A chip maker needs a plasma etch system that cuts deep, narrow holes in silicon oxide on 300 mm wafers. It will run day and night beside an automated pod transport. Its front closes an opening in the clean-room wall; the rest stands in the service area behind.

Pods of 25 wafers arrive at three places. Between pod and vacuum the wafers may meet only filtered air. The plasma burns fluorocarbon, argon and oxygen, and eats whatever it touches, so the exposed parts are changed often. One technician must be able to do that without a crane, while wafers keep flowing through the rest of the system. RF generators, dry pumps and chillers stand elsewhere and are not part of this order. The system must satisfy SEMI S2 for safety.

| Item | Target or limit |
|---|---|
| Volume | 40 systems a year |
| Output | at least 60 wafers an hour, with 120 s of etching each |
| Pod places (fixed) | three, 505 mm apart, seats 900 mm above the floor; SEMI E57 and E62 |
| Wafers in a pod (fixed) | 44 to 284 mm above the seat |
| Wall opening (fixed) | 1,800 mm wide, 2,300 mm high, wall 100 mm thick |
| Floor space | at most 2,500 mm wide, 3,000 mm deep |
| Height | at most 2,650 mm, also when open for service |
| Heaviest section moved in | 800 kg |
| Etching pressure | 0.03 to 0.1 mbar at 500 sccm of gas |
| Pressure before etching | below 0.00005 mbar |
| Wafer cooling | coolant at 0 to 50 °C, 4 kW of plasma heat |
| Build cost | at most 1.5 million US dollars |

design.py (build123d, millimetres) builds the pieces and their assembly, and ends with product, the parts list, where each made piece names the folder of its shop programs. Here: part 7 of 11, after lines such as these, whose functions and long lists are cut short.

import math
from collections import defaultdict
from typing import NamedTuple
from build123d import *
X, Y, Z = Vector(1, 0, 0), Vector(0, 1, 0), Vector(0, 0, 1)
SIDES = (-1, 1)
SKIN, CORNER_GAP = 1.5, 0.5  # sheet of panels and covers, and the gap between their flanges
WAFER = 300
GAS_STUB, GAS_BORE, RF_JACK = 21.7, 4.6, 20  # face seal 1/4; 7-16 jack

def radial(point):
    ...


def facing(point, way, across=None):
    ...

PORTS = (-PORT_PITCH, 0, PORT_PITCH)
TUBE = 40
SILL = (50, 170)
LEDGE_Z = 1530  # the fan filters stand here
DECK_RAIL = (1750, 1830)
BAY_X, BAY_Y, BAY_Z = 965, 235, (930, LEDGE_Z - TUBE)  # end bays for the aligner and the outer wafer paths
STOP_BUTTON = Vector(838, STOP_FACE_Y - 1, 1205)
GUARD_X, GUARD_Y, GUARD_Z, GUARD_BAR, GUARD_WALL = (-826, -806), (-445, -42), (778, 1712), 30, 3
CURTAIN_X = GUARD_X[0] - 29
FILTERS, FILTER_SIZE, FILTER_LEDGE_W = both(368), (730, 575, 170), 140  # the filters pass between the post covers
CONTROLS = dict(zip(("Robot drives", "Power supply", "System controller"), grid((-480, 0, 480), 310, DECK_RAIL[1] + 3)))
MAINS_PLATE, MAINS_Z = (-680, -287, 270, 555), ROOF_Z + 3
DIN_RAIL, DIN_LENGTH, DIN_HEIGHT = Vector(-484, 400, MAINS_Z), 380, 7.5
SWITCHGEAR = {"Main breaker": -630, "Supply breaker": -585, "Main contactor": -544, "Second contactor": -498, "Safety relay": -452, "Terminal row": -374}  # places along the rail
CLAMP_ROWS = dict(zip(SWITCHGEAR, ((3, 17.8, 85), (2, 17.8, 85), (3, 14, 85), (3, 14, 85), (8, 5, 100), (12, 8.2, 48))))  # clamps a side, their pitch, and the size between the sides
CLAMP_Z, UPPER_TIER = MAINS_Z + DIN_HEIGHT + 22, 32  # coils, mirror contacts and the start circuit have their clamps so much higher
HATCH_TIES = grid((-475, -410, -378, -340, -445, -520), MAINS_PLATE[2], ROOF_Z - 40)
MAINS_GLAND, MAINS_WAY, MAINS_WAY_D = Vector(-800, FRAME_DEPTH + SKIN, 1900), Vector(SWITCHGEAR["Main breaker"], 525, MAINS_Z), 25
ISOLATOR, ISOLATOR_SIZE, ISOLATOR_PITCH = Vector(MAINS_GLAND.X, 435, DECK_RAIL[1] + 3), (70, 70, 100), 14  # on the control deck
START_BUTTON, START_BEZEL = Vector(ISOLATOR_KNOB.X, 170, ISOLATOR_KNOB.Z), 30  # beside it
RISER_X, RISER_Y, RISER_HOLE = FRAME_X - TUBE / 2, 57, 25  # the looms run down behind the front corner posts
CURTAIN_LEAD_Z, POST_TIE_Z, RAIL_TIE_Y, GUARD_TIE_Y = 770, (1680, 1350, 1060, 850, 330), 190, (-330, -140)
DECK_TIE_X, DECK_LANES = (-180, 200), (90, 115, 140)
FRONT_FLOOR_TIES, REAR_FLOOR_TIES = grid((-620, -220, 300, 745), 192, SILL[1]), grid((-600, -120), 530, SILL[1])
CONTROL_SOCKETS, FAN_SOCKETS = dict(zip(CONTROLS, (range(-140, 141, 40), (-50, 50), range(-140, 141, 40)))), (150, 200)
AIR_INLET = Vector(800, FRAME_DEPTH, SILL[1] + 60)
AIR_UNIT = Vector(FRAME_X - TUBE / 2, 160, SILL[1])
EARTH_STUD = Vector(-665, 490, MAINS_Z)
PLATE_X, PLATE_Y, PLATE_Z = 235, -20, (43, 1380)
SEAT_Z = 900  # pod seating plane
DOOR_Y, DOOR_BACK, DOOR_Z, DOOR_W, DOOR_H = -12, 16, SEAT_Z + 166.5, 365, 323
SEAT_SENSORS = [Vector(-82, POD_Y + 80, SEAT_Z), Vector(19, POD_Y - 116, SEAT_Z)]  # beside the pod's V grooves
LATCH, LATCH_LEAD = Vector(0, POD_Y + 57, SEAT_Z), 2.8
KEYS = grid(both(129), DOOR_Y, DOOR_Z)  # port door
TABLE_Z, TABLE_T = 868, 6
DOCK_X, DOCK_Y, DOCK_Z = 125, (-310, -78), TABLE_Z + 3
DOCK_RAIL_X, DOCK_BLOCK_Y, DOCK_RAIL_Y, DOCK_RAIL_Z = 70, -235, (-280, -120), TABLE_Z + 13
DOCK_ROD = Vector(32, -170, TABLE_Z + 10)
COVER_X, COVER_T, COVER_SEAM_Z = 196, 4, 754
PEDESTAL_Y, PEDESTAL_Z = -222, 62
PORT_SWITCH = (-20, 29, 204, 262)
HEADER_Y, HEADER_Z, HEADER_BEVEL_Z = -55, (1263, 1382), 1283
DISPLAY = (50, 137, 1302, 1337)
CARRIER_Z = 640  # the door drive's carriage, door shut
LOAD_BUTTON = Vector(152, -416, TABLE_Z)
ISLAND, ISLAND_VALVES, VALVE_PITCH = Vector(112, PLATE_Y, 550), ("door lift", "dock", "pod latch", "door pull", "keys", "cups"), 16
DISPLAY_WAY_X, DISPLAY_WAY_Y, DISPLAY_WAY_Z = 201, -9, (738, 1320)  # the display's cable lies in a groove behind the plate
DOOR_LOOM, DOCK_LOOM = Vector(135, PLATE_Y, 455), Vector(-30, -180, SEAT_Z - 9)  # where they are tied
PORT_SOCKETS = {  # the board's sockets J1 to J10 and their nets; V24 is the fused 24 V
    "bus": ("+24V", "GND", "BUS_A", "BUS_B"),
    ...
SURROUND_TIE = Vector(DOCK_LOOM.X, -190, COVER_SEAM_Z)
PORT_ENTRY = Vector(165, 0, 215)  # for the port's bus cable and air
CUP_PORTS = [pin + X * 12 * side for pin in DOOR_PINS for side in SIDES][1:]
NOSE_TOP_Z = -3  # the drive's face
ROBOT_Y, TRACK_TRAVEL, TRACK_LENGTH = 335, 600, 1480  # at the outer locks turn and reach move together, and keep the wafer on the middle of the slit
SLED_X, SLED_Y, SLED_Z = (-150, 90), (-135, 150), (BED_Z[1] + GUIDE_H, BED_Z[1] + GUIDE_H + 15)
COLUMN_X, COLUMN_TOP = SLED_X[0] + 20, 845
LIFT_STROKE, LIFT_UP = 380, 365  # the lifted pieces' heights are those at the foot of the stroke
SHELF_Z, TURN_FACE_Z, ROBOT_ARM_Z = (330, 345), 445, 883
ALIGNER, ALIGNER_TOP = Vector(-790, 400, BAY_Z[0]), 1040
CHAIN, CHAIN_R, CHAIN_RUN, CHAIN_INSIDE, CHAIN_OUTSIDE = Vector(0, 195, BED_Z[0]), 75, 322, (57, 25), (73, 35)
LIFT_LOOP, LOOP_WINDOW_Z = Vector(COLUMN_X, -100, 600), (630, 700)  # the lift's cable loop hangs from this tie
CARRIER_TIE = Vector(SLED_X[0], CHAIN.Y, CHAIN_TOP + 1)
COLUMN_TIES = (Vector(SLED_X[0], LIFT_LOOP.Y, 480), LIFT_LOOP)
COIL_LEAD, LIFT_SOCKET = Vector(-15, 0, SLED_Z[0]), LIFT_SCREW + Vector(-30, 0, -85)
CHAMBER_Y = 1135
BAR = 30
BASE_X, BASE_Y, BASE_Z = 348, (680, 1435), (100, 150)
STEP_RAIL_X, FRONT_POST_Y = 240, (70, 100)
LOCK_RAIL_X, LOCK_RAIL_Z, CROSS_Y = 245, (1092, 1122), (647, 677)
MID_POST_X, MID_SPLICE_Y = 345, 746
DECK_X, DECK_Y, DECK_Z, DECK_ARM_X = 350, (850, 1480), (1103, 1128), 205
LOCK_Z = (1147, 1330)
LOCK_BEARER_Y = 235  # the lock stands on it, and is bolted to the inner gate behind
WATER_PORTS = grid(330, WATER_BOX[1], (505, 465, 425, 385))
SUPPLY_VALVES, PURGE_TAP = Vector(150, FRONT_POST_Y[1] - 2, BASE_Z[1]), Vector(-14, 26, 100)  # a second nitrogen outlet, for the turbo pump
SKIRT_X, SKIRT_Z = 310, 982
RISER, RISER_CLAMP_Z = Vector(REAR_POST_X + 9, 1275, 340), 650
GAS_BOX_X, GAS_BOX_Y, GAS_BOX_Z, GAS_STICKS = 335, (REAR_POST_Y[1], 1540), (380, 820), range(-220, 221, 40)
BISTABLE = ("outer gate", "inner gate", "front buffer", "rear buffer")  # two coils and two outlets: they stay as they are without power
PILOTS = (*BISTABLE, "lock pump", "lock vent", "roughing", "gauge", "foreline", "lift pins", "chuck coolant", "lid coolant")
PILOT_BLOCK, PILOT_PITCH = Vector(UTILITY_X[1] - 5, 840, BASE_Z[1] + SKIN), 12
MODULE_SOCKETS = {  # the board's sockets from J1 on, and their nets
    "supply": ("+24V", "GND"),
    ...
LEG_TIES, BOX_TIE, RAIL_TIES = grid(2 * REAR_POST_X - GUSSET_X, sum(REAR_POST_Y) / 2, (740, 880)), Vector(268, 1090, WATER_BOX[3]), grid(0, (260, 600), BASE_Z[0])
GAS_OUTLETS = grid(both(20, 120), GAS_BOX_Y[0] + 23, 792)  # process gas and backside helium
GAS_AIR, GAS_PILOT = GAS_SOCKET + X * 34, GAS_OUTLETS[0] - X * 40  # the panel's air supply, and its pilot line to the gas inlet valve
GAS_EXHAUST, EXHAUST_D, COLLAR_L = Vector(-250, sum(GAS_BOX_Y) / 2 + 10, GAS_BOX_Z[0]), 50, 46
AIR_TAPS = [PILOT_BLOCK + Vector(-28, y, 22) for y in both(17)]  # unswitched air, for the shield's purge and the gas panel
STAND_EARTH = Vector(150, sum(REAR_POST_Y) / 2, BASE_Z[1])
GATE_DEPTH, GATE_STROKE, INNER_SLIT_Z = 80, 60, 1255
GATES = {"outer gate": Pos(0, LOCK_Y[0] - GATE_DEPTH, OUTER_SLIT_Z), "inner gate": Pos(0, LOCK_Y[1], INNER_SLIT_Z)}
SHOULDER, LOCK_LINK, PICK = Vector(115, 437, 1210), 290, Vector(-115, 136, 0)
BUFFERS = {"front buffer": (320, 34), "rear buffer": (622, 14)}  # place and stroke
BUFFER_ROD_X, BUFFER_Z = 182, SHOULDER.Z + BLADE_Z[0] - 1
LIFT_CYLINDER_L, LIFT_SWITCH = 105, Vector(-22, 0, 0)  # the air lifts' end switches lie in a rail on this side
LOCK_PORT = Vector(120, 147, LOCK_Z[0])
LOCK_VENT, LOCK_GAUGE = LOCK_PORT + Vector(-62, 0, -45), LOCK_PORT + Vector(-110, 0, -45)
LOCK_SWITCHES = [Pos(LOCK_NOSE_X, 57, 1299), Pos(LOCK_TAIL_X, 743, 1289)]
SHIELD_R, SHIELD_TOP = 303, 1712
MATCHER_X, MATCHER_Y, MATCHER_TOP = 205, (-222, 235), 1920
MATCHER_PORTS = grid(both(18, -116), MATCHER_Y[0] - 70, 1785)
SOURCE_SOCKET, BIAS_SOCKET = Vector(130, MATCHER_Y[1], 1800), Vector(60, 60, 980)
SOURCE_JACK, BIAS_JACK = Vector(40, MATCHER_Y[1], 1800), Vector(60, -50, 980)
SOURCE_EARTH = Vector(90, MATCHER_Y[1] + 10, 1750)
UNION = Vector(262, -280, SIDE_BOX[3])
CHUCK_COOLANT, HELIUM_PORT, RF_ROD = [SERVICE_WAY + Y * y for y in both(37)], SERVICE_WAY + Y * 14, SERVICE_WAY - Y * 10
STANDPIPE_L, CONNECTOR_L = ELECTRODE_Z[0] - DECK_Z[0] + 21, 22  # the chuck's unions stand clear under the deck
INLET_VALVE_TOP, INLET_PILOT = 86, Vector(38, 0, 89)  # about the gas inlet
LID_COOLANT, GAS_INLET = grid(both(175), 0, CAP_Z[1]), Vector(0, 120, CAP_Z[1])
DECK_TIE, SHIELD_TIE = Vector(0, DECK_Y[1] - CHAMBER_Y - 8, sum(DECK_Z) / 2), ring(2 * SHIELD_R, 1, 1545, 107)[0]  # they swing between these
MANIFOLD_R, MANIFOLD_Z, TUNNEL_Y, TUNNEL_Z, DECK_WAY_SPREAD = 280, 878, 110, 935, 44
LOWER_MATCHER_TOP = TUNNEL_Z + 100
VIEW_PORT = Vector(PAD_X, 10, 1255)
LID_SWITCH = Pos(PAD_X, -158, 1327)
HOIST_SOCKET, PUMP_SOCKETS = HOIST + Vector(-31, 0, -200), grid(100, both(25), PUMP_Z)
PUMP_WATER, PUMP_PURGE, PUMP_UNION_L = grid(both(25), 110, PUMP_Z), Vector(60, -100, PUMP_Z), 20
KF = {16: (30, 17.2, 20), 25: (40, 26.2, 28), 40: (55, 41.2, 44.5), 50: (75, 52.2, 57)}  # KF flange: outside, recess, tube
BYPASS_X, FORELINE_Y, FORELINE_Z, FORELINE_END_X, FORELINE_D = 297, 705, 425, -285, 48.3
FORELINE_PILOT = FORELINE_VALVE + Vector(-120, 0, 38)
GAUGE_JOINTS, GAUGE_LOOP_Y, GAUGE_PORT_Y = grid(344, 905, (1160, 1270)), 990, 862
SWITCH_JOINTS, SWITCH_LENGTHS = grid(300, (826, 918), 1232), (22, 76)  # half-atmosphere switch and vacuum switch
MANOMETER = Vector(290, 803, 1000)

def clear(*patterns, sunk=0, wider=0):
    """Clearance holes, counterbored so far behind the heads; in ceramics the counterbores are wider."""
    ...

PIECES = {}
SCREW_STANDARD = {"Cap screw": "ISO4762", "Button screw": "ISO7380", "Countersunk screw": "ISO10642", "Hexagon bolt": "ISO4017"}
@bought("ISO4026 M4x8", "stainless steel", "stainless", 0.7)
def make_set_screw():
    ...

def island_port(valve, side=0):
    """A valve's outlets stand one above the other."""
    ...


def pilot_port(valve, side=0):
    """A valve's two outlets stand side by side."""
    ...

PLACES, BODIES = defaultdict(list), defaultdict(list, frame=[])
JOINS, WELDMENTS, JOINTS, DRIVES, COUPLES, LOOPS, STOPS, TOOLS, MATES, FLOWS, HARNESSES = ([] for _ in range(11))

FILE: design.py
class Unit:
    """A module, or a group that is built aside. Its pieces are listed in the order in which they go on."""

    def __init__(self, name, place=Location(), number="", body="frame"):
        self.name, self.place, self.number, self.home, self.steps = f"{name} {number}".strip(), place, number, body, []

    def group(self, name, place=Location(), body=None):
        return Unit(name, self.place * place, self.number, body or self.home)

    def within(self, place, body=None):
        """The same list of steps, from another datum."""
        other = self.group(self.name, place, body)
        other.steps = self.steps
        return other

    def named(self, name):
        return name if name == "frame" else f"{name} {self.number}".strip()

    def point(self, point):
        return tuple((self.place * Pos(point)).position)

    def way(self, way):
        return tuple(round(v, 9) for v in (self.place * Pos(way)).position - self.place.position)

    def step(self, names, way, travel, **more):
        route = {"path": [self.way(leg) for leg in way]} if isinstance(way, list) else {"from": self.way(way), "travel": travel}
        self.steps.append({"put": names, **(more if "in_place" in more else {**route, **more})})

    def copy(self, piece, *places, body=None):
        names = []
        for place in places or [Location()]:
            PLACES[piece].append(self.place * (place if isinstance(place, Location) else Pos(place)))
            names.append(f"{piece}-{len(PLACES[piece])}")
        BODIES[self.named(body or self.home)] += names
        return names

    def put(self, piece, *places, way=Z, travel=60, body=None, join=None, **more):
        """Copies of a piece, which come in from way. join: (kind, the copies that they are joined to)."""
        names = self.copy(piece, *places, body=body)
        self.step(names, way, travel, **more)
        if join:
            kind, others = join
            pairs = zip(names, others) if len(others) == len(names) else [(a, b) for a in names for b in others]
            JOINS.extend([a, b, kind] for a, b in pairs)
        return names

    def pair(self, fixed, moving, *places, way=Z, travel=60, body=None, moves=None):
        """The fixed and the moving part of a bought unit."""
        names = self.copy(fixed, *places, body=body) + self.copy(moving, *places, body=moves or body)
        self.step(names, way, travel)
        return names

    def screw(self, *patterns, body=None, clear=14, out=None):
        """clear: how far the tips are drawn back; out."""
        for s in patterns:
            piece = f"{s.kind} M{s.d}x{s.length}"
            PIECES[piece] = {"bought": f"{SCREW_STANDARD[s.kind]} M{s.d}x{s.length}", "finish": "stainless"}
            names = self.put(piece, *[facing(point, -s.way) for point in s.points], way=[s.way * -(s.length + clear), out] if out else -s.way, travel=s.length + clear, body=body)
        return names

    def take(self, group, way=Z, travel=300):
        self.steps.append({"group": group.name, "steps": group.steps})
        self.step([f"@{group.name}"], way, travel)

    def joint(self, name, kind, on, at, axis, span=None, **more):
        """The joint, and the body that it moves, have the same name."""
        JOINTS.append({"name": self.named(name), "type": kind, "on": self.named(on), "moves": self.named(name), "at": self.point(at), "axis": self.way(axis), **({"range": list(span)} if span else {}), **more})

    def drive(self, name, by, rated, peak, speed, brake=False):
        DRIVES.append({"joint": self.named(name), "by": by, "rated": rated, "peak": peak, "speed": speed, "brake": brake})


machine = Unit("etcher")


# ---------------------------------------------------------------- harnesses and air lines

CUT_LENGTHS = {  # each harness's free lengths, in the order of its runs
    "valve leads": [70],
    "door lift lines": [255, 95, 250, 80],
    "door lift switches": [110],
    "service switch lead": [460, 95],
    "display cable": [165, 463, 205],
    "door loom": [510, 238, 135, 265, 280, 370, 130, 170, 170, 115, 275, 195, 190, 120, 280, 170, 165],
    "key link a": [150, 150],
    "key link b": [165, 165],
    "cup link": [175, 165],
    "load button lead": [300, 185],
    "dock cylinder lines": [210, 100, 380, 135, 365, 115],
    "dock loom": [215, 225, 375, 55, 365, 55, 110, 150, 160],
    "mains cable": [310, 35, 130],
    "mains riser": [480, 85, 52],
    "breaker links": [115, 65],
    "contactor links": [365],
    "switched feed": [125],
    "standing feed": [195],
    "earth link": [390],
    "contactor coil": [70, 95, 65],
    "start lead": [195, 465],
    "drive supply": [58, 105, 395],
    "fan supply": [60, 115, 540],
    "fan link": [430, 375],
    "distribution mains": [58, 105, 490],
    "controller supply": [375],
    "drive bus": [245, 395, 220],
    "robot loom": [280, 340, 300, 220, 540, 375, 360, 490, 1180, 97, 300, 330, 150, 325, 195, 120, 240, 480, 285, 480, 330, 335, 375, 220, 340, 155, 200, 280, 585, 395, 270],
    "reach motor lead": [265],
    "port feeds": [280, 345, 300, 220, 540, 31, 120, 555, 395, 565, 260, 275, 460, 540, 445, 295, 330, 170, 155, 455, 295, 285, 170, 170, 420, 295, 240, 170, 190, 135, 415, 560, 480, 200, 125],
    "air inlet": [118, 440],
    "lock loom": [365, 215, 205, 315, 300, 190, 180, 170, 155, 145, 245, 245, 230, 235, 220, 220, 210, 210, 195, 185, 175, 160, 150, 230, 200, 185, 210, 145, 260, 185, 180, 380, 335, 335, 335, 310,
        325, 295, 160, 145, 160, 145, 140, 135, 265, 180, 195, 100, 250, 135, 365, 220, 225, 230, 225, 310, 290, 305],
    "module air": [300, 355, 380],
    "vent nitrogen": [510, 435],
    "pump purge": [310, 355, 580],
    "chamber loom": [260, 220, 310, 205, 310, 165, 380, 145, 230, 325, 280, 275, 200, 295, 230, 910, 430, 420, 405, 655, 350, 430, 445, 540, 505, 375, 340, 390, 325, 375, 335, 430, 580, 415],
    "matcher coolant": [850, 375, 270],
    "bias coax": [250, 380, 145],
    "gas box exhaust": [242],
    "chuck coolant a": [1420],
    "chuck coolant b": [1375],
    "helium line": [365, 265],
    "endpoint light guide": [360, 190, 170],
    "pilot leads": [160],
    "motion pilot leads": [130],
    "coolant pilot a": [290, 220, 120],
    "chiller hose a": [475],
    "coolant pilot b": [290, 220, 135],
    "chiller hose b": [425],
    "coolant pilot c": [305, 220, 170],
    "chiller hose c": [375],
    "coolant pilot d": [310, 220, 210],
    "chiller hose d": [330],
    "pump water a": [195],
    "pump water b": [195],
    "flow switch lead": [285],
    "pendulum cable": [405, 275],
    "floor loom": [150, 250, 340, 315, 260, 315, 390, 320],
    "generator enable": [235, 160],
    "matcher loom": [510, 135, 55, 145, 51, 160, 53, 180, 54, 205, 60],
    "blower lead": [155],
    "shield air a": [650],
    "shield air b": [670],
    "module feeds": [505, 230, 395, 395, 395, 355, 300, 415, 365, 355, 395, 460, 210, 175, 190, 435, 670, 450, 785, 925, 295, 385, 185, 370, 355, 395, 405, 210, 210, 190, 390, 670, 405, 785, 925, 295,
        385, 185, 465, 435, 355, 395, 360, 210, 245, 190, 345, 670, 365, 785, 925, 295, 385, 185, 240, 585],
}
CORE_COLOURS = ("brown", "blue", "black", "white", "grey", "pink", "violet", "red", "green", "yellow", "orange")
PHASES, LINKED, SWITCHED, STANDING = ("L1", "L2", "L3"), ("K1", "K2", "K3"), ("T1", "T2", "T3"), ("S1", "S2")
CONTACTORS = ("Main contactor", "Second contactor")
MOTOR_CORES = {"U": 1, "V": 1, "W": 1, "PE": 0, "DATA+": 0, "DATA-": 0}  # one cable carries current and encoder data
SERVO_CABLE = "0.34 screened 600 V hybrid, with a twisted data pair in a screen of its own, robot"  # it ends in M17 hybrid plugs: 630 V, earth pin leading
HOSES = {4: "PU hose 4x2.5", 6: "PU hose 6x4", 8: "PU hose 8x5"}
GAS_HOSE, COOLANT_HOSE = "white PFA hose 6x4", "white PFA hose 8x6"  # they insulate the electrodes
PROCESS_HOSE, RF_COAX = "grey corrugated 316L hose 10x6 with face seals 1/4", "RG-393 coax with 7-16 plugs"
WATER_HOSE = "grey braided PTFE hose 9x7"


def newest(piece, back=0):
    """The copy of a piece that was placed last, or so many before it; a copy's or group's name stands for itself."""
    return f"{piece}-{len(PLACES[piece]) - back}" if piece in PLACES else piece


class Harness:
    """Ends, holds and the points of runs are in the unit's coordinates. Ends and holds give their names, for the runs."""

    def __init__(self, unit, name, after):
        self.unit, self.cuts = unit, iter(CUT_LENGTHS.get(name, ()))
        self.card = {"name": unit.named(name), "after": newest(after), "ends": {}, "holds": {}, "runs": [], "wires": [], "cables": []}
        HARNESSES.append(self.card)

    def enter(self, table, name, **words):
        self.card[table][name] = {word: self.unit.point(value) if word == "at" else self.unit.way(value) if isinstance(value, Vector) else value for word, value in words.items()}
        return name

    def end(self, name, piece, by, at, out, **more):
        return self.enter("ends", name, on=newest(piece), by=by, at=at, out=out, **more)

    def socket(self, name, **more):
        return self.enter("ends", name, board=newest("Port board"), ref=f"J{list(PORT_SOCKETS).index(name) + 1}", keyed="by a label", **more)

    def valve(self, name, side):
        return self.end(f"{name} {'ab'[side > 0]}", "Valve island", "fitting", island_port(name, side), -Y)

    def strip(self, name, at, along):
        return self.enter("ends", name, by="strip", at=at, along=along)

    def tie(self, name, piece, at, along):
        return self.enter("holds", name, tie=newest(piece), at=at, along=along)

    def tape(self, name, piece, at, along):
        return self.enter("holds", name, by="tape", on=newest(piece), at=at, along=along)

    def fork(self, name, at, along, **more):
        return self.enter("holds", name, at=at, along=along, **more)

    def run(self, *stops, **more):
        via = []
        for stop in stops[:-1]:
            via += [stop, next(self.cuts, 0)] if isinstance(stop, str) else [self.unit.point(stop)]
        self.card["runs"].append({"via": [*via, stops[-1]], **more})
        return stops[0], stops[-1]

    def wires(self, size, a, b, nets, amps, first=(1, 1)):
        """Wires between like rows of pins, which begin at first."""
        self.card["wires"] += [[net, f"{a}.{first[0] + k}", f"{b}.{first[1] + k}", f"{size} {core_colour(net, k)}", amps * (net != "PE")] for k, net in enumerate(nets)]

    def series(self, size, net, source, contacts, pin, back):
        """A loop from the pin source through the contacts, each between pin and the next, to the pin back."""
        pins = [source, *[f"{contact}.{pin + k}" for contact in contacts for k in (0, 1)], back]
        self.card["wires"] += [[f"{net} {k}", a, b, size, 0.03] for k, (a, b) in enumerate(zip(pins[::2], pins[1::2]), 1)]

    def cable(self, kind, a, b, nets, amps, first=(1, 1)):
        """nets may give each core's share of the current."""
        shares = nets if isinstance(nets, dict) else {net: net != "PE" for net in nets}
        cores = [[net, str(first[0] + k), str(first[1] + k), core_colour(net, k), amps * share] for k, (net, share) in enumerate(shares.items())]
        self.card["cables"].append({"kind": f"{len(nets)}x{kind} cable", "from": a, "to": b, "cores": cores})

    def hose(self, d, a, b, kind=None):
        self.card["cables"].append({"kind": kind or HOSES[d], "d": d, "from": a, "to": b})


class ModuleHarness(Harness):
    """In an etch module, sockets and valves are those in its air box."""

    def socket(self, name):
        return self.enter("ends", name, board=newest("Module board"), ref=f"J{list(MODULE_SOCKETS).index(name) + 1}", keyed="by a label")

    def valve(self, name, side=-1):
        return self.end(f"{name} {'ab'[side > 0]}", "Pilot valves", "fitting", pilot_port(name, side), -X)

    def feed(self, name, amps, way, piece, at, out):
        """A unit's 24 V and bus: from the loom's hold, by way, to the socket that stands at at."""
        plug = self.end(f"{name} plug", piece, "M12 power 4", at + out * 8, out, keyed="by a label")
        self.run(*way, plug)
        self.cable("0.5 screened flex", name, plug, dict(zip(MODULE_SOCKETS[name], (1, 1, 0, 0))), amps)

    def sensor(self, name, way, piece, at, out, amps=0.05):
        self.run(*way, lead := self.end(f"{name} lead", piece, "lead", at, out))
        self.cable("0.14", name, lead, MODULE_SOCKETS[name], amps)

    def air(self, name, way, piece, at, out, side=-1):
        valve = self.valve(name, side)
        self.run(*way, port := self.end(f"{valve} port", piece, "fitting", at, out))
        self.hose(4, valve, port, "white " + HOSES[4])


def core_colour(net, k):
    return "green-yellow" if net == "PE" else ("brown", "black", "grey")[int(net[1]) - 1] if net in PHASES + LINKED + SWITCHED + STANDING else CORE_COLOURS[k % len(CORE_COLOURS)]


def wire_port_plate(port):
    valves = Harness(port, "valve leads", "Valve island")
    valves.wires("AWG24", *valves.run(valves.socket("valves"), valves.end("island", "Valve island", "lead", island_port("pod latch") + Vector(0, 10, 23), Z, row=X, pitch=1.8)), PORT_SOCKETS["valves"], 0.25)

    lift, top = Harness(port, "door lift lines", "Door lift cylinder"), CARRIER_Z + 70
    lift.tape("tape", "Port plate", (0, PLATE_Y - 4, top + 35), -X)
    for side in SIDES:
        lift.run(lift.valve("door lift", side), (30, -70, 640), "tape")
        lift.run("tape", end := lift.end(f"port {'ab'[side > 0]}", "Door lift cylinder", "fitting", (-58 + 8 * side, -52, top), Z))
        lift.hose(4, lift.valve("door lift", side), end)
    reeds = Harness(port, "door lift switches", "Door lift cylinder")
    reeds.cable("0.14", *reeds.run(reeds.socket("lift"), reeds.end("reeds", "Door lift cylinder", "lead", (-38, -40, top - 6), X)), PORT_SOCKETS["lift"], 0.01)

    service, front = Harness(port, "service switch lead", "Port switch"), PEDESTAL_Y + 8 + COVER_T
    ends = service.run(service.socket("service"), (125, front + 30, 520), service.tape("tape", "Port bracket", (88, front + 4.5, 275), -Z), service.end("switch", "Port switch", "lead", (PORT_SWITCH[1] - 4, front + 15, 225), X))
    service.cable("0.25", *ends, PORT_SOCKETS["service"], 0.01)

    display, x, y, (low, high) = Harness(port, "display cable", "Port board"), DISPLAY_WAY_X, DISPLAY_WAY_Y + 3, DISPLAY_WAY_Z
    ends = display.run(display.socket("display"), (x - 42, PLATE_Y, low), display.tape("lower tape", "Port plate", (x, y, low + 60), Z), display.tape("upper tape", "Port plate", (x, y, high - 60), Z),
                       (x - 32, PLATE_Y + 2, high), display.end("module", "Port display", "lead", (DISPLAY[0] + 10, HEADER_Y + 19, high), X))
    display.cable("0.14", *ends, PORT_SOCKETS["display"], 0.05)


def wire_door(port):
    loom, back = Harness(port, "door loom", "@" + port.named("port door")), DOOR_BACK + SKIN
    loom.tie("plate tie", "Port plate", DOOR_LOOM - Y * 7.5, -Z)
    loom.tie("lug tie", "Door arm", (13, -137.5, CARRIER_Z - 38), Z)
    loom.tie("arm tie", "Door arm", (12, back + 15, CARRIER_Z + 90), Z)
    loom.tie("door tie", "Door arm", (12, back + 15, SEAT_Z - 40), Z)
    loom.run("plate tie", (70, -85, 330), "lug tie", cover="braid")
    loom.run("lug tie", (14, -40, CARRIER_Z), "arm tie", "door tie", cover="braid")
    for name in ("mapper", "pull"):
        loom.run(loom.socket(name), (40, -80, ISLAND.Z), "plate tie")
    loom.run("door tie", (-25, back + 8, DOOR_Z), loom.end("bar", "Wafer mapper", "lead", (-25, DOOR_BACK + 12, DOOR_Z + 140), -Z))
    loom.cable("0.14 robot", "mapper", "bar", PORT_SOCKETS["mapper"], 0.04)
    loom.run("lug tie", loom.end("reeds", "Door pull table", "lead", (-15, -118, CARRIER_Z + 22), Z))
    loom.cable("0.14 robot", "pull", "reeds", PORT_SOCKETS["pull"], 0.01)
    for side, letter in zip(SIDES, "ab"):
        for name in ("door pull", "keys"):
            loom.run(loom.valve(name, side), "plate tie")
        loom.run("lug tie", end := loom.end(f"table {letter}", "Door pull table", "fitting", (-15, -100 + 6 * side, CARRIER_Z + 22), Z))
        loom.hose(4, f"door pull {letter}", end)
        loom.run("door tie", end := loom.end(f"key {letter}", "Key actuator", "fitting", KEYS[1] + Vector(4 * side, 27, -4), Y))
        loom.hose(4, f"keys {letter}", end)
        link = Harness(port, f"key link {letter}", "Door arm")
        right = link.end("right", "Key actuator", "fitting", KEYS[1] + Vector(4 * side, 27, 4), Y)
        left = link.end("left", newest("Key actuator", 1), "fitting", KEYS[0] + Vector(-4 * side, 27, 4), Y)
        link.hose(4, *link.run(right, link.tape("tape", "Door back", (0, back + 2.5, DOOR_Z + 45 + 8 * side), -X), left))
    loom.run(loom.valve("cups", -1), "plate tie")
    loom.run("door tie", loom.end("cup", "Port door", "fitting", CUP_PORTS[1] + Y * 8, Y))
    loom.hose(4, "cups a", "cup")
    link = Harness(port, "cup link", "Door arm")
    link.hose(4, *link.run(link.end("lower", "Port door", "fitting", CUP_PORTS[2] + Y * 8, Y), link.tape("tape", "Door back", (20, back + 2.5, DOOR_Z + 10), -X), link.end("upper", "Port door", "fitting", CUP_PORTS[0] + Y * 8, Y)))


def wire_table(port, out):
    table, under, off = "@" + port.named("port table"), TABLE_Z - TABLE_T, Y * -out
    button = Harness(port, "load button lead", table)
    ends = button.run(button.socket("button"), (125, -110, 800), button.tape("tape", "Port table", (LOAD_BUTTON.X - 20, -260, under - 2.5), -Y), button.end("switch", "Load button", "lead", LOAD_BUTTON - Z * 24, -Z))
    button.cable("0.14", *ends, PORT_SOCKETS["button"], 0.02)

    stroke = Harness(port, "dock cylinder lines", table)
    stroke.tape("tape", "Port table", (DOCK_ROD.X + 25, -130, under - 5), -Y)
    stroke.run(stroke.socket("stroke"), "tape", stroke.end("reeds", "Dock cylinder", "lead", (DOCK_ROD.X, -210, TABLE_Z), -Z))
    stroke.cable("0.14", "stroke", "reeds", PORT_SOCKETS["stroke"], 0.01)
    for side, letter in zip(SIDES, "ab"):
        stroke.hose(4, *stroke.run(stroke.valve("dock", side), (80, -85, 700), "tape", stroke.end(f"port {letter}", "Dock cylinder", "fitting", (DOCK_ROD.X, -233 + 7 * side, TABLE_Z), -Z)))

    loom, nets, toward = Harness(port, "dock loom", table), PORT_SOCKETS["dock"], Vector(-1, -2, 0).normalized()
    loom.tie("cover tie", "Table surround", SURROUND_TIE + Z * (COVER_T + 4.5), -Y)
    loom.tie("dock tie", "Tie mount", DOCK_LOOM + off - Z * 10.5, Y)
    loom.run(loom.socket("dock", fitted_in_place=True), "cover tie", (DOCK_LOOM.X, -262, 820), "dock tie", cover="braid")
    for side, letter in zip(SIDES, "ab"):
        loom.run(loom.valve("pod latch", side), (60, -100, 720), "cover tie")
        loom.run("dock tie", end := loom.end(f"latch {letter}", "Pod latch body", "fitting", LATCH + off + toward * 14 + Z * (3 * side - 18), toward, after=newest("Pod latch body")))
        loom.hose(4, f"pod latch {letter}", end)
    for k, (sensor, way) in enumerate(zip(SEAT_SENSORS, (X, -X))):
        loom.run("dock tie", end := loom.end(f"seat {k + 1}", newest("Seat sensor", 1 - k), "lead", sensor + off - Z * 16 + way * 4, way, row=Y, pitch=1.5))
        loom.wires("AWG26 flex", "dock", end, nets[2 * k:2 * k + 2], 0.01, (2 * k + 1, 1))
    loom.run("dock tie", loom.end("reader", "Tag reader", "lead", Vector(-12, DOCK_Y[0], DOCK_RAIL_Z) + off, Y, row=X, pitch=1.2))
    loom.wires("AWG26 flex", "dock", "reader", nets[4:], 0.1, (5, 1))


def terminals(harness, name, piece, side, first=0, count=None, **more):
    """Some neighbouring clamps of a unit on the rail; side -1 is its front."""
    poles, pitch, height = CLAMP_ROWS[piece]
    x = SWITCHGEAR[piece] + pitch * (first + ((count or poles) - poles) / 2)
    return harness.end(name, piece, "ferrule", (x, DIN_RAIL.Y + side * height / 2, CLAMP_Z), Y * side, row=X, pitch=pitch, **more)


def upper_terminals(harness, name, piece, side):
    return harness.end(name, piece, "ferrule", (SWITCHGEAR[piece], DIN_RAIL.Y + side * CLAMP_ROWS[piece][2] / 2, CLAMP_Z + UPPER_TIER), Y * side, row=X, pitch=10)


def leave_roof(harness, piece, side, first, nets, size, amps, tie_x):
    """A cable's cores from their clamps to its jacket, and the cable to its tie under the hatch."""
    x = harness.card["ends"][terminals(harness, "clamps", piece, side, first, len(nets))]["at"][0]
    harness.strip("jacket", (x, MAINS_PLATE[2] + 45, CLAMP_Z), -Y)
    harness.wires(f"{size} mm2", *harness.run("clamps", *[(x + 20, DIN_RAIL.Y, CLAMP_Z + 35)] * (side > 0), "jacket"), nets, amps)
    harness.run("jacket", harness.tie("roof tie", "Mains plate", (tie_x, MAINS_PLATE[2] - 4.5, HATCH_TIES[0].Z), -Z))
    return "roof tie"


def control_socket(harness, piece, k, by):
    return harness.end(f"{piece.split()[-1]} {k + 1}", piece, by, CONTROLS[piece] + Vector(CONTROL_SOCKETS[piece][k], -133, 60), -Y, keyed="by a label", fitted_in_place=True)


def isolator_clamps(harness, side):
    return harness.end("switch", "Main switch", "ferrule", (ISOLATOR.X, ISOLATOR.Y + side * ISOLATOR_SIZE[1] / 2, MAINS_GLAND.Z), Y * side, row=X, pitch=ISOLATOR_PITCH)


def wire_mains():
    inlet, gland = Harness(machine, "mains cable", "Mains gland"), MAINS_GLAND + Y * 12
    inlet.enter("holds", "gland", by="Mains gland-1", at=gland, along=-Y)
    inlet.cable("6", *inlet.run(inlet.enter("ends", "site", by="open", at=gland + Vector(0, 100, 250), out=-Z), "gland", inlet.strip("jacket", gland - Y * 35, -Y)), (*PHASES, "PE"), 25)
    inlet.wires("6 mm2", *inlet.run("jacket", isolator_clamps(inlet, 1), cover="sleeve"), (*PHASES, "PE"), 25)
    riser = Harness(machine, "mains riser", "Earth stud")
    riser.run(isolator_clamps(riser, -1), ISOLATOR + Vector(30, -70, 180), MAINS_WAY - Z * 40, riser.fork("fork", MAINS_WAY + Z * 25, Z), cover="sleeve")
    riser.run("fork", terminals(riser, "breaker", "Main breaker", 1))
    riser.run("fork", riser.end("earth", "Earth stud", "ring M6", EARTH_STUD + Z * 6, Y, row=Z))
    riser.wires("6 mm2", "switch", "breaker", PHASES, 25)
    riser.wires("6 mm2", "switch", "earth", ["PE"], 0, (4, 1))

    feed = Harness(machine, "breaker links", "Earth stud")
    feed.wires("6 mm2", *feed.run(terminals(feed, "breaker", "Main breaker", -1), terminals(feed, "contactor", "Main contactor", -1)), PHASES, 22)
    feed.wires("2.5 mm2", *feed.run("breaker", terminals(feed, "supply breaker", "Supply breaker", -1)), PHASES[:2], 0.2)
    feed, (first, second) = Harness(machine, "contactor links", "Earth stud"), (SWITCHGEAR[piece] for piece in CONTACTORS)
    over = (first, DIN_RAIL.Y + 85, CLAMP_Z + 55), ((first + second) / 2, DIN_RAIL.Y, CLAMP_Z + 100), (second, DIN_RAIL.Y - 80, CLAMP_Z + 55)
    feed.wires("6 mm2", *feed.run(terminals(feed, "first", CONTACTORS[0], 1), *over, terminals(feed, "second", CONTACTORS[1], -1)), LINKED, 22)
    feed = Harness(machine, "switched feed", "Earth stud")
    feed.wires("6 mm2", *feed.run(terminals(feed, "source", CONTACTORS[1], 1), terminals(feed, "row", "Terminal row", 1, 0, 3)), SWITCHED, 22)
    feed = Harness(machine, "standing feed", "Earth stud")
    feed.wires("1.5 mm2", *feed.run(terminals(feed, "source", "Supply breaker", 1), terminals(feed, "relay", "Safety relay", 1, 6, 2)), STANDING, 0.2)
    earth = Harness(machine, "earth link", "Earth stud")
    earth.wires("6 mm2", *earth.run(earth.end("stud", "Earth stud", "ring M6", EARTH_STUD + Z * 8, X, row=Z), (-450, 520, MAINS_Z + 6), terminals(earth, "row", "Terminal row", 1, 11, 1)), ["PE"], 0)
    coil = Harness(machine, "contactor coil", "Earth stud")
    coil.run(terminals(coil, "relay", "Safety relay", 1, 0, 4), coil.fork("fork", (second + 15, DIN_RAIL.Y + 105, CLAMP_Z + UPPER_TIER), -X))
    for name, piece in zip(("first", "second"), CONTACTORS):
        coil.run("fork", upper_terminals(coil, name, piece, 1))
        coil.wires("0.75 mm2", "relay", name, ("COIL", "COIL RETURN"), 0.1)
    coil.series("0.75 mm2 grey", "FEEDBACK", "relay.3", ("first", "second"), 3, "relay.4")
    start = Harness(machine, "start lead", "@roof")
    tie = start.tie("roof tie", "Mains plate", HATCH_TIES[5] - Y * 3, -Z)
    ends = start.run(upper_terminals(start, "relay", "Safety relay", -1), (-480, 275, CLAMP_Z + 20), tie, (-700, 170, 2080), start.end("button", "Start switch", "M8 2", START_BUTTON + X * 78, X), cover="sleeve")
    start.wires("0.34 mm2", *ends, ("START", "STARTED"), 0.03)

    drives, nets = Harness(machine, "drive supply", "@roof"), (*SWITCHED, "PE")
    drives.run(leave_roof(drives, "Terminal row", -1, 0, nets, 1.5, 8, HATCH_TIES[1].X), (-370, 110, 2040), plug := control_socket(drives, "Robot drives", 7, "M12 power 4"))
    drives.cable("1.5", "jacket", plug, nets, 8)
    fans, nets, top = Harness(machine, "fan supply", "@roof"), (*SWITCHED[:2], "PE"), LEDGE_Z + FILTER_SIZE[2]
    fans.run(leave_roof(fans, "Terminal row", -1, 4, nets, 0.75, 1.2, HATCH_TIES[2].X), (-270, 120, 2020), plug := fans.end("fan", "Fan filter-1", "M12 power 3", (FILTERS[0] + FAN_SOCKETS[0], RISER_Y, top + 8), Z))
    fans.cable("0.75", "jacket", plug, nets, 1.2)
    link = Harness(machine, "fan link", "Fan filter")
    ends = [link.end(f"fan {k}", f"Fan filter-{k}", "M12 power 3", (x + socket, RISER_Y, top + 8), Z) for k, x, socket in zip((1, 2), FILTERS, FAN_SOCKETS[::-1])]
    link.cable("0.75", *link.run(ends[0], link.tape("tape", "Fan filter", (200, RISER_Y, top + 3.5), X), ends[1]), nets, 0.6)
    supply, nets = Harness(machine, "distribution mains", "@roof"), (*SWITCHED, "PE")
    supply.run(leave_roof(supply, "Terminal row", -1, 8, nets, 1.5, 10, HATCH_TIES[3].X), (-120, 110, 1990), plug := control_socket(supply, "Power supply", 0, "M12 power 4"))
    supply.cable("1.5", "jacket", plug, nets, 10)
    low = Harness(machine, "controller supply", "System controller")
    low.cable("2.5", *low.run(control_socket(low, "Power supply", 1, "M12 power 2"), control_socket(low, "System controller", 0, "M12 power 2")), ("+24V", "GND"), 10)
    bus = Harness(machine, "drive bus", "System controller")
    ends = bus.run(control_socket(bus, "Robot drives", 6, "M12 4"), *deck_ties(bus, 1), control_socket(bus, "System controller", 1, "M12 4"))
    bus.cable("0.25 screened", *ends, ("TX+", "RX+", "TX-", "RX-"), 0.02)


def deck_ties(harness, lane):
    return [harness.tie(f"deck tie {k}", "Control deck", (x, DECK_LANES[lane], DECK_RAIL[1] + 6), X) for k, x in enumerate(DECK_TIE_X, 1)]


def riser_ties(harness, side, off):
    """Ties round a front corner post; the bundle's middle lies off behind it."""
    return [harness.tie(f"post tie {z}", ("Left", "Right")[side > 0] + " corner post", (side * RISER_X, TUBE + off, z), -Z) for z in POST_TIE_Z]


def floor_tie(harness, x, y, height):
    return harness.tie(f"floor tie {x:g}", "Slotted floor", (x, y, SILL[1] + 2 + height), X)


def wire_robot():
    loom, datum, up = Harness(machine, "robot loom", "@side guard"), Y * ROBOT_Y, Z * LIFT_UP
    head = loom.fork("head", (-740, 75, 1900), -X)
    posts = riser_ties(loom, -1, 12)
    loom.run(head, (-RISER_X, RISER_Y, DECK_RAIL[1] - 20), *posts, cover="ties")
    chain_y, upper_run = ROBOT_Y + CHAIN.Y, CARRIER_TIE.Z + 11
    loom.run(posts[-1], loom.tie("sill tie", "End sill-1", (-RISER_X, ROBOT_Y, SILL[1] + 10), Y), floor_tie(loom, REAR_FLOOR_TIES[0].X, chain_y, 8), start := floor_tie(loom, REAR_FLOOR_TIES[1].X, chain_y, 8), cover="ties")
    loom.run(start, loom.tie("carrier tie", "Chain carrier", (CARRIER_TIE.X, chain_y, upper_run), X), chain=True)
    loom.run("carrier tie", loom.fork("column fork", datum + Vector(SLED_X[0] - 60, 130, upper_run), -Y, body="track"))
    outer, inner = (loom.tie(name, "Robot column", datum + point + X * 10 * side, Z) for name, point, side in zip(("outer tie", "inner tie"), COLUMN_TIES, SIDES))
    loom.run("column fork", outer, datum + Vector(COLUMN_X - 10, LIFT_LOOP.Y, LOOP_WINDOW_Z[1] - 10), inner)
    motors = (
        ("track", "Track coil", datum + COIL_LEAD, Z, "column fork", [datum + Vector(COLUMN_X - 10, COIL_LEAD.Y, LIFT_SOCKET.Z + 15)], 3),
        ("lift", "Lift motor", datum + LIFT_SOCKET, -X, "column fork", [], 2.8),
        ("turn", "Turn motor", datum + up + Vector(22, LIFT_LOOP.Y - 11, SHELF_Z[1] + 45), -Z, inner, [datum + Vector(-60, LIFT_LOOP.Y - 5, 520)], 1.5),
        ("reach", "Turn motor", datum + up + Vector(22, LIFT_LOOP.Y + 11, SHELF_Z[1] + 45), -Z, inner, [datum + Vector(-60, LIFT_LOOP.Y + 5, 520)], 0.9),
        ("aligner", "Aligner motor", ALIGNER + Vector(0, -21, -55), -Y, posts[3], [], 0.9),
    )
    for k, (name, piece, at, out, start, way, amps) in enumerate(motors):
        cores = {net if net == "PE" else f"{name.upper()} {net}": share for net, share in {**MOTOR_CORES, **({"BRAKE+": 0.1, "BRAKE-": 0.1} if name == "lift" else {})}.items()}
        loom.run(plug := control_socket(loom, "Robot drives", k, f"M17 {len(cores)}"), head)
        loom.run(start, *way, loom.end(name, piece, f"M17 {len(cores)}", at, out, keyed="by a label", fitted_in_place=True))
        loom.cable(SERVO_CABLE, plug, name, cores, amps)
    loom.run(plug := control_socket(loom, "Robot drives", 5, "M12 4"), head)
    loom.run(posts[2], loom.tie("rail tie", "Side rail-1", (-RISER_X, 190, BAY_Z[0] + 3), Y), loom.end("notch", "Notch sensor", "M8 4", ALIGNER + Vector(0, WAFER / 2 - 20, 25), -Y))
    loom.cable("0.14 screened", plug, "notch", ("+24V", "GND", "EDGE+", "EDGE-"), 0.08)

    rail = [loom.tie(f"guard tie {k}", "Guard rail-1", (sum(GUARD_X) / 2, y, GUARD_Z[0] - 3), Y) for k, y in enumerate((-330, -140), 1)]
    loom.run(loom.end("curtain", "Light curtain", "M8 4", (CURTAIN_X + 14, GUARD_Y[0] + 17, GUARD_Z[0] + 2), -Z), *rail, (-STOP_BUTTON.X, TUBE / 2, CURTAIN_LEAD_Z), posts[3])
    loom.run(head, *deck_ties(loom, 0), plug := control_socket(loom, "System controller", 2, "M12 4"))
    loom.cable("0.14 screened", plug, "curtain", ("+24V", "GND", "OSSD1", "OSSD2"), 0.15)

    quill = Harness(machine, "reach motor lead", "@quill")
    ends = quill.run(quill.end("slip ring", "Turn rotor", "lead", datum + up + Z * TURN_FACE_Z, Z), quill.end("motor", "Reach motor", "M17 6", datum + up + Z * (ROBOT_ARM_Z + NOSE_TOP_Z - 168), -Z))
    quill.cable(SERVO_CABLE, *ends, MOTOR_CORES, 0.9)


def wire_port_feeds():
    loom = Harness(machine, "port feeds", "@load port 3")
    head = loom.fork("head", (740, 75, 1890), X)
    posts = riser_ties(loom, 1, 7)
    loom.run(head, (RISER_X, RISER_Y, DECK_RAIL[1] - 20), *posts, cover="ties")
    nets = ("S11", "S12", "S21", "S22")
    loom.run(leave_roof(loom, "Safety relay", -1, 0, nets, 0.34, 0.03, HATCH_TIES[0].X), (-290, 150, 2080), *deck_ties(loom, 2), head)
    loom.run(posts[1], (STOP_BUTTON.X, TUBE + 30, STOP_BUTTON.Z + 20), (STOP_BUTTON.X, TUBE, STOP_BUTTON.Z), (STOP_BUTTON.X, 0, STOP_BUTTON.Z), loom.end("stop", "Stop switch", "lead", STOP_BUTTON + Y * 44, Y))
    loom.cable("0.34", "jacket", "stop", nets, 0.03)
    ties = [floor_tie(loom, p.X, p.Y, 3 + 2 * k) for k, p in enumerate(FRONT_FLOOR_TIES)]
    loom.run(posts[-1], *ties[:0:-1], cover="ties")
    for n, (x, tie) in enumerate(zip(PORTS, ties[1:]), 1):
        entry = loom.tape(f"tape {n}", f"Port plate-{n}", PORT_ENTRY + Vector(x + 5, PLATE_Y - 6, 150), Z)
        loom.run(tie, PORT_ENTRY + X * x, entry, (x + 175, -60, 590), loom.enter("ends", f"port {n}", board=f"Port board-{n}", ref="J1"))
        loom.run(plug := control_socket(loom, "System controller", 2 + n, "M12 4"), head)
        loom.cable("0.25 screened", plug, f"port {n}", PORT_SOCKETS["bus"], 0.55)
        loom.run(entry, island := loom.end(f"island {n}", f"Valve island-{n}", "fitting", ISLAND + Vector(x + 44, -11, -25), -Z))
        loom.run(outlet := loom.end(f"outlet {n}", "Air unit", "fitting", AIR_UNIT + Vector(-18, 12 * n - 24, 15), -X), ties[-1])
        loom.hose(6, outlet, island)
    loom.run(outlet := loom.end("vacuum", "Air unit", "fitting", AIR_UNIT + Vector(-18, 24, 15), -X), ties[-1])
    loom.run(ties[1], ties[0], loom.tape("post tape", "Port post-1", (-800, TUBE + 2.5, 600), Z), loom.end("chuck", "Aligner motor", "fitting", ALIGNER + Vector(0, -14, -75), -Z))
    loom.hose(4, outlet, "chuck")
    loom.run(plug := control_socket(loom, "System controller", 6, "M12 6"), head)
    loom.run(posts[-1], loom.end("dump valve", "Air unit", "M8 6", AIR_UNIT + Vector(0, -40, 60), -Y))
    loom.cable("0.14", plug, "dump valve", ("AIR_ON", "GND", "+24V", "CHUCK_SUCK", "CHUCK_BLOW", "WAFER_HELD"), 0.2)
    air = Harness(machine, "air inlet", "Rear panel")
    air.hose(8, *air.run(air.enter("ends", "site", by="open", at=AIR_INLET + Vector(90, 45, 0), out=-X), air.tape("tape", "Rear panel", AIR_INLET, -Y), air.end("unit", "Air unit", "fitting", AIR_UNIT + Vector(0, 32, 60), Y)))

def wire_lock(module):
    loom = ModuleHarness(module, "lock loom", "Gas box door")
    wires, hoses = loom.fork("wires", (225, 840, 600), Z), loom.fork("hoses", (222, 825, 380), Z)
    for name in ("arm", *BISTABLE, "lock gauge", "manometer", "docking switch", "lock switch", "chamber switch"):
        loom.run(loom.socket(name), wires)
    for name in PILOTS[:PILOTS.index("lift pins")]:
        for side in SIDES[:1 + (name in BISTABLE)]:
            loom.run(loom.valve(name, side), hoses)
    low, high, top = (loom.tie(f"leg tie {z}", f"{leg} middle leg", (MID_POST_X, MID_SPLICE_Y + off, z), Z) for leg, off, z in (("Lower", BAR + 14, 730), ("Upper", 14, 890), ("Upper", 6, 1060)))
    rear, front = (loom.tie(f"rail tie {y}", "Lock rail", (LOCK_RAIL_X, y, LOCK_RAIL_Z[0] - off), -Y) for y, off in ((570, 8), (320, 7)))
    corner, nose = loom.fork("corner", (295, 690, 1050), Vector(-1, -2, 1).normalized()), loom.tape("nose tape", newest("Lock bearer"), (120, LOCK_BEARER_Y, LOCK_RAIL_Z[1] - 6), -X)
    loom.run(hoses, wires, low, high, (330, 762, 970), corner, rear, front, nose, cover="ties")
    loom.run(high, top)
    loom.feed("arm", 4.2, (rear, (210, 470, 900)), "Arm motor", Vector(SHOULDER.X, SHOULDER.Y, LOCK_Z[0] - 190), -Z)
    for back, (name, way, x, out) in enumerate((("outer gate", (nose, (-50, 215, 1050)), -60, Y), ("inner gate", (corner, (150, 670, 1000)), 60, -Y))):
        valve, ports = newest("Slit valve", back), GATES[name].position + Vector(x, GATE_DEPTH / 2, -270) + out * (GATE_DEPTH / 2 - 4)
        loom.sensor(name, way, valve, ports, out)
        for side in SIDES:
            loom.air(name, way, valve, ports + X * 20 * side, out, side)
    for back, (name, hold) in enumerate((("rear buffer", rear), ("front buffer", front))):
        cylinder, foot = newest("Buffer cylinder", back), Vector(BUFFER_ROD_X, BUFFERS[name][0], LOCK_Z[0] - LIFT_CYLINDER_L)
        loom.sensor(name, (hold,), cylinder, foot + LIFT_SWITCH, -Z)
        for side in SIDES:
            loom.air(name, (hold,), cylinder, foot + Y * 8 * side, -Z, side)
    loom.air("lock pump", (front,), "Lock pump valve", LOCK_PORT + Vector(0, 33, -200), Y)
    loom.air("lock vent", (nose,), "Lock pump valve", LOCK_VENT - Z * 60, -Z)
    loom.sensor("lock gauge", (nose,), "Lock pump valve", LOCK_GAUGE - Z * 60, -Z)
    loom.air("roughing", (high,), "Bypass valve", (BYPASS_X, FORELINE_Y + 22, 955), Y)
    loom.air("gauge", (top, (MID_POST_X, 755, 1195)), "Gauge valve", (GAUGE_JOINTS[1].X, GAUGE_PORT_Y - 19, 1220), -Y)  # open only under vacuum
    loom.sensor("manometer", (high,), "Manometer", MANOMETER + X * 25, -Z, 0.6)
    gland = Vector(12.5, 0, -61.5)
    loom.sensor("docking switch", (front, (214, 120, 1130)), newest("Interlock switch", 1), LOCK_SWITCHES[0].position + gland, -Z)
    loom.sensor("lock switch", (top,), "Interlock switch", LOCK_SWITCHES[1].position + gland, -Z)
    loom.run(top, (300, 750, 1190), tape := loom.tape("gauge tape", "Manometer", (280, MANOMETER.Y, GAUGE_JOINTS[0].Z + 20), Y))
    loom.run(tape, lid := loom.end("lid switch", newest("Interlock switch", 2), "lead", LID_SWITCH.position + gland + Y * CHAMBER_Y, -Z))
    half, vacuum = (loom.end(f"{name} switch", "Gauge valve", "lead", joint + Y * side * length, Y * side) for name, joint, side, length in zip(("half-atmosphere", "vacuum"), SWITCH_JOINTS, SIDES, SWITCH_LENGTHS))
    loom.run(top, (325, 752, 1170), (302, 775, 1228), half)
    loom.run(tape, (318, 1030, 1195), vacuum)
    for net, a, b in (("LOCK_SHUT", "chamber switch.1", f"{lid}.1"), ("LIDS_SHUT", f"{lid}.2", "chamber switch.2"), ("LIDS_SHUT", "chamber switch.3", f"{half}.1"),
                      ("PUMPED", f"{half}.2", f"{vacuum}.1"), ("CHAMBER_SHUT", f"{vacuum}.2", "chamber switch.4")):
        loom.card["wires"].append([net, a, b, "AWG24 grey", 0.05])
    tape = loom.tape("foreline tape", "Foreline valve", (0, 842, FORELINE_Z + KF[40][2] / 2 + 2), -X)
    loom.air("foreline", (wires, tape, (-180, 830, 520)), "Foreline valve", FORELINE_PILOT, Z)

    inlets = [SUPPLY_VALVES + Vector(-60, 26, z) for z in (40, 130)]
    air = ModuleHarness(module, "module air", "Gas box door")
    tapes = [air.tape(f"tape {tie.Y:g}", "Step rail", (STEP_RAIL_X - TUBE / 2 - 4, tie.Y, 120), Y) for tie in RAIL_TIES]
    air.hose(8, *air.run(air.end("valve", "Supply valves", "fitting", inlets[0], -X), (60, 150, 130), *tapes, (216, 700, 90), (215, 820, 140), air.end("island", "Pilot valves", "fitting", PILOT_BLOCK + Vector(-28, 0, 22), -X)))
    vent = ModuleHarness(module, "vent nitrogen", "Gas box door")
    tape = vent.tape("tape", "Front leg tie", (50, FRONT_POST_Y[1] + 4, 720), Z)
    vent.hose(8, *vent.run(vent.end("valve", "Supply valves", "fitting", inlets[1], -X), tape, (40, 205, 1030), vent.end("lock", "Lock pump valve", "fitting", LOCK_VENT + Y * 22, Y)), COOLANT_HOSE)
    purge = ModuleHarness(module, "pump purge", "Gas box door")
    tapes = [purge.tape(f"tape {tie.Y:g}", "Step rail", (STEP_RAIL_X - TUBE / 2 - 3, tie.Y, 135), Y) for tie in RAIL_TIES]
    ends = purge.end("valve", "Supply valves", "fitting", SUPPLY_VALVES + PURGE_TAP - X * 8, -X), purge.end("pump", "Turbo pump", "fitting", Y * CHAMBER_Y + PUMP_PURGE - Z * PUMP_UNION_L, -Z)
    purge.hose(6, *purge.run(ends[0], (95, 150, 215), (110, 160, 138), *tapes, (190, 700, 88), (90, 950, 150), ends[1]), GAS_HOSE)


def wire_chamber(module):
    axis, loom = Y * CHAMBER_Y, ModuleHarness(module, "chamber loom", "Gas box door")
    start, head = loom.fork("start", (225, 950, 530), Y), newest("Clamp ring")  # the shower head's lines are coupled before the shield goes on
    for name in ("hoist", "lower matcher", "upper matcher"):
        loom.run(loom.socket(name), (295, 865, 480), start)
    loom.run(loom.socket("lift pins"), start)
    loom.run(loom.valve("lift pins"), start)
    low, high = (loom.tie(f"leg tie {tie.Z:g}", "Chamber leg", tie - X * 10, Z) for tie in LEG_TIES)
    loom.run(start, loom.tie("box tie", "Water box", BOX_TIE + Z * 7, Y), (268, 1290, 600), low, high, cover="ties")
    back, tunnel = loom.fork("back", (150, 1410, 1010), Vector(-1, 1, 0.5).normalized()), loom.tape("tunnel tape", "Pump manifold", axis + Vector(150, TUNNEL_Y - 5.5, LOWER_MATCHER_TOP + 12), -X)
    loom.run(high, (200, 1365, 980), back, cover="ties")
    loom.run(high, (280, 1255, 1020), tunnel)
    loom.feed("hoist", 5, (back, (70, 1450, 980)), "Lid hoist", axis + HOIST_SOCKET, -X)
    loom.feed("lower matcher", 1, (tunnel, (-30, 1205, 1020)), "Lower matcher", axis + BIAS_SOCKET, -X)
    loom.air("lift pins", (tunnel,), "Pin cylinder", axis + Vector(0, 20, DECK_Z[0] - 85), Y)
    loom.sensor("lift pins", (tunnel, (0, 1215, 1010), (-25, 1170, 965)), "Pin cylinder", axis + Z * (DECK_Z[0] - LIFT_CYLINDER_L) + LIFT_SWITCH, -Z)
    deck, lid = loom.tie("deck tie", "Chamber deck", axis + DECK_TIE + Y * 22, -X), loom.tie("lid tie", "Shield", axis + SHIELD_TIE + radial(SHIELD_TIE) * 14, radial(SHIELD_TIE).cross(Z))
    loom.run(back, (80, 1495, 1080), deck, cover="ties")
    loom.run(deck, (-380, 1480, 1320), lid, cover="braid")
    window = axis + Vector(5, SHIELD_R - 10, SHIELD_TIE.Z)
    loom.feed("upper matcher", 1.4, (lid, (110, 1470, 1650)), "Upper matcher", axis + SOURCE_SOCKET, Y)
    loom.run(loom.enter("ends", "generator", by="open", at=(130, GAS_BOX_Y[1], 870), out=-Y), (130, 1460, 950), (100, 1480, 1070), deck)
    loom.run(lid, (50, 1490, 1680), loom.end("source jack", "Upper matcher", "mould", axis + SOURCE_JACK + Y * RF_JACK, Y))
    loom.hose(10, "generator", "source jack", RF_COAX)
    loom.run(loom.end("stand earth", "Earth stud", "ring M6", STAND_EARTH + Z * 8, X, row=Z), (270, 1340, 300), low)
    loom.run(lid, (90, 1440, 1680), loom.end("lid earth", "Upper matcher", "ferrule", axis + SOURCE_EARTH, Y))
    loom.wires("4 mm2 flex", "stand earth", "lid earth", ["PE"], 0)

    link = ModuleHarness(module, "matcher coolant", "Gas box door")  # the lid's water goes through the electrode, then the matcher
    flank = lambda line, z: [line.tape(f"matcher tape {y}", "Upper matcher", axis + Vector(-MATCHER_X - 4, y, z), -Y) for y in (180, -180)]
    for k in range(2):
        loom.run(loom.end(f"manifold {k + 1}", "Water manifold", "fitting", WATER_PORTS[k] + Vector(-20, -26, 0), -X), (235, 1180, 520), (270, 1310, 600), low)
    loom.run(lid, window, axis + Vector(150, 150, 1500), loom.end("electrode", "Coolant connector", "fitting", axis + LID_COOLANT[1] + Z * CONNECTOR_L, Z, after=head))
    loom.hose(8, "manifold 2", "electrode", COOLANT_HOSE)
    ends = link.end("electrode", newest("Coolant connector", 1), "fitting", axis + LID_COOLANT[0] + Z * CONNECTOR_L, Z, after=head), link.end("matcher", "Upper matcher", "fitting", axis + MATCHER_PORTS[0], -Y)
    way = [axis + Vector(p) for p in ((-90, 150, 1520), (-14, SHIELD_R, SHIELD_TIE.Z + 6), (-60, 335, 1660), (-190, 270, 1760))]
    link.hose(8, *link.run(ends[0], *way, *flank(link, 1775), axis + Vector(-185, -345, 1780), ends[1]), COOLANT_HOSE)
    loom.run(lid, axis + Vector(-20, 360, 1620), axis + Vector(-170, 300, 1730), *flank(loom, 1755), axis + Vector(-170, -370, 1770), loom.end("matcher water", "Upper matcher", "fitting", axis + MATCHER_PORTS[1], -Y))
    loom.hose(8, "manifold 1", "matcher water", COOLANT_HOSE)

    loom.run(loom.end("gas box", "Gas sticks", "fitting", GAS_OUTLETS[0] + Z * GAS_STUB, Z), (90, 1490, 1060), deck)
    loom.run(lid, window, loom.end("shower head", "Gas inlet valve", "fitting", axis + GAS_INLET + Z * (INLET_VALVE_TOP + GAS_STUB), Z, after=head))
    loom.hose(10, "gas box", "shower head", PROCESS_HOSE)
    loom.run(loom.end("gas pilot", "Gas sticks", "fitting", GAS_PILOT + Z * GAS_STUB, Z), (70, 1490, 1060), deck)
    loom.run(lid, window, loom.end("inlet pilot", "Gas inlet valve", "fitting", axis + GAS_INLET + INLET_PILOT, Z, after=head))
    loom.hose(4, "gas pilot", "inlet pilot", "white " + HOSES[4])
    loom.run(loom.end("purge tap", "Pilot valves", "fitting", AIR_TAPS[1], -X), (235, 890, 300), start)
    loom.run(lid, axis + Vector(200, 260, 1690), loom.tape("purge tape", "Shield top", axis + Vector(250, 60, SHIELD_TOP + 3), -Y), axis + Vector(275, -200, 1830), loom.end("union", "Union block", "fitting", axis + UNION + Vector(19, 0, 42), Z))
    loom.hose(6, "purge tap", "union", "white " + HOSES[6])

    bias = ModuleHarness(module, "bias coax", "Gas box door")
    ends = bias.end("jack", "Lower matcher", "mould", axis + BIAS_JACK - X * RF_JACK, -X), bias.enter("ends", "generator", by="open", at=(-240, GAS_BOX_Y[1], DECK_Z[0] - 15), out=-Y)
    tapes = bias.tape("tunnel tape", "Pump manifold", axis + Vector(-190, -10, TUNNEL_Z + 5), Vector(-2, 1, 0).normalized()), bias.tape("deck tape", "Chamber deck", (-240, 1400, DECK_Z[0] - 5), Y)
    bias.hose(10, *bias.run(ends[0], tapes[0], axis + Vector(-285, 110, 1020), tapes[1], ends[1]), RF_COAX)
    duct = ModuleHarness(module, "gas box exhaust", "Gas box door")
    ends = duct.end("box", "Exhaust collar", "fitting", GAS_EXHAUST - Z * COLLAR_L, -Z), duct.enter("ends", "site", by="open", at=(GAS_EXHAUST.X, GAS_EXHAUST.Y, BASE_Z[0]), out=Z)
    duct.hose(EXHAUST_D + 4, *duct.run(*ends), "grey exhaust hose 54x50")

    for k, port in enumerate(CHUCK_COOLANT):
        line, lane = ModuleHarness(module, f"chuck coolant {'ab'[k]}", "Gas box door"), RISER + Y * (12 * k - 6)
        ends = line.end("manifold", "Water manifold", "fitting", WATER_PORTS[2 + k] + Vector(-20, -26, 0), -X), line.end("chuck", newest("Coolant standpipe", 1 - k), "fitting", axis + port - Z * STANDPIPE_L, -Z, after=newest("Chamber body"))
        way = (235 - 10 * k, 1170, 330), lane + Vector(-40, -10, -70), lane, lane + Z * 350, lane + Z * 680, (SKIRT_X, lane.Y - 4, 1070), (280, lane.Y - 16, 1072), axis + Vector(215, 45 + 25 * k, 1052), axis + Vector(port.X + 30, port.Y + 18, 1044)
        line.hose(8, *line.run(ends[0], *way, ends[1]), COOLANT_HOSE)
    helium = ModuleHarness(module, "helium line", "Gas box door")
    tape = helium.tape("tape", "Chamber deck", (250, 1300, DECK_Z[0] - 3), -Y)
    ends = helium.end("gas box", "Gas sticks", "fitting", GAS_OUTLETS[1] + Z * GAS_STUB, Z), helium.end("chuck", "Helium standpipe", "fitting", axis + HELIUM_PORT - Z * STANDPIPE_L, -Z, after=newest("Chamber body"))
    helium.hose(6, *helium.run(ends[0], (160, 1385, 900), (200, 1360, 1060), tape, (255, 1250, 1092), (165, 1160, 1052), ends[1]), GAS_HOSE)
    guide = ModuleHarness(module, "endpoint light guide", "Gas box door")
    tapes = guide.tape("deck tape", "Chamber deck", (DECK_X + 2.5, 880, 1112), -Y), guide.tape("leg tape", "Leg offset", (MID_POST_X + BAR / 2 + 2.5, 700, 1107), -Y)
    ends = guide.end("port", "Endpoint window", "fitting", axis + VIEW_PORT, X, after=newest("Endpoint window")), guide.enter("ends", "spectrometer", by="open", at=(275, 590, 1126), out=X)
    guide.hose(5, *guide.run(ends[0], (362, 1080, 1200), *tapes, ends[1]), "white fibre")
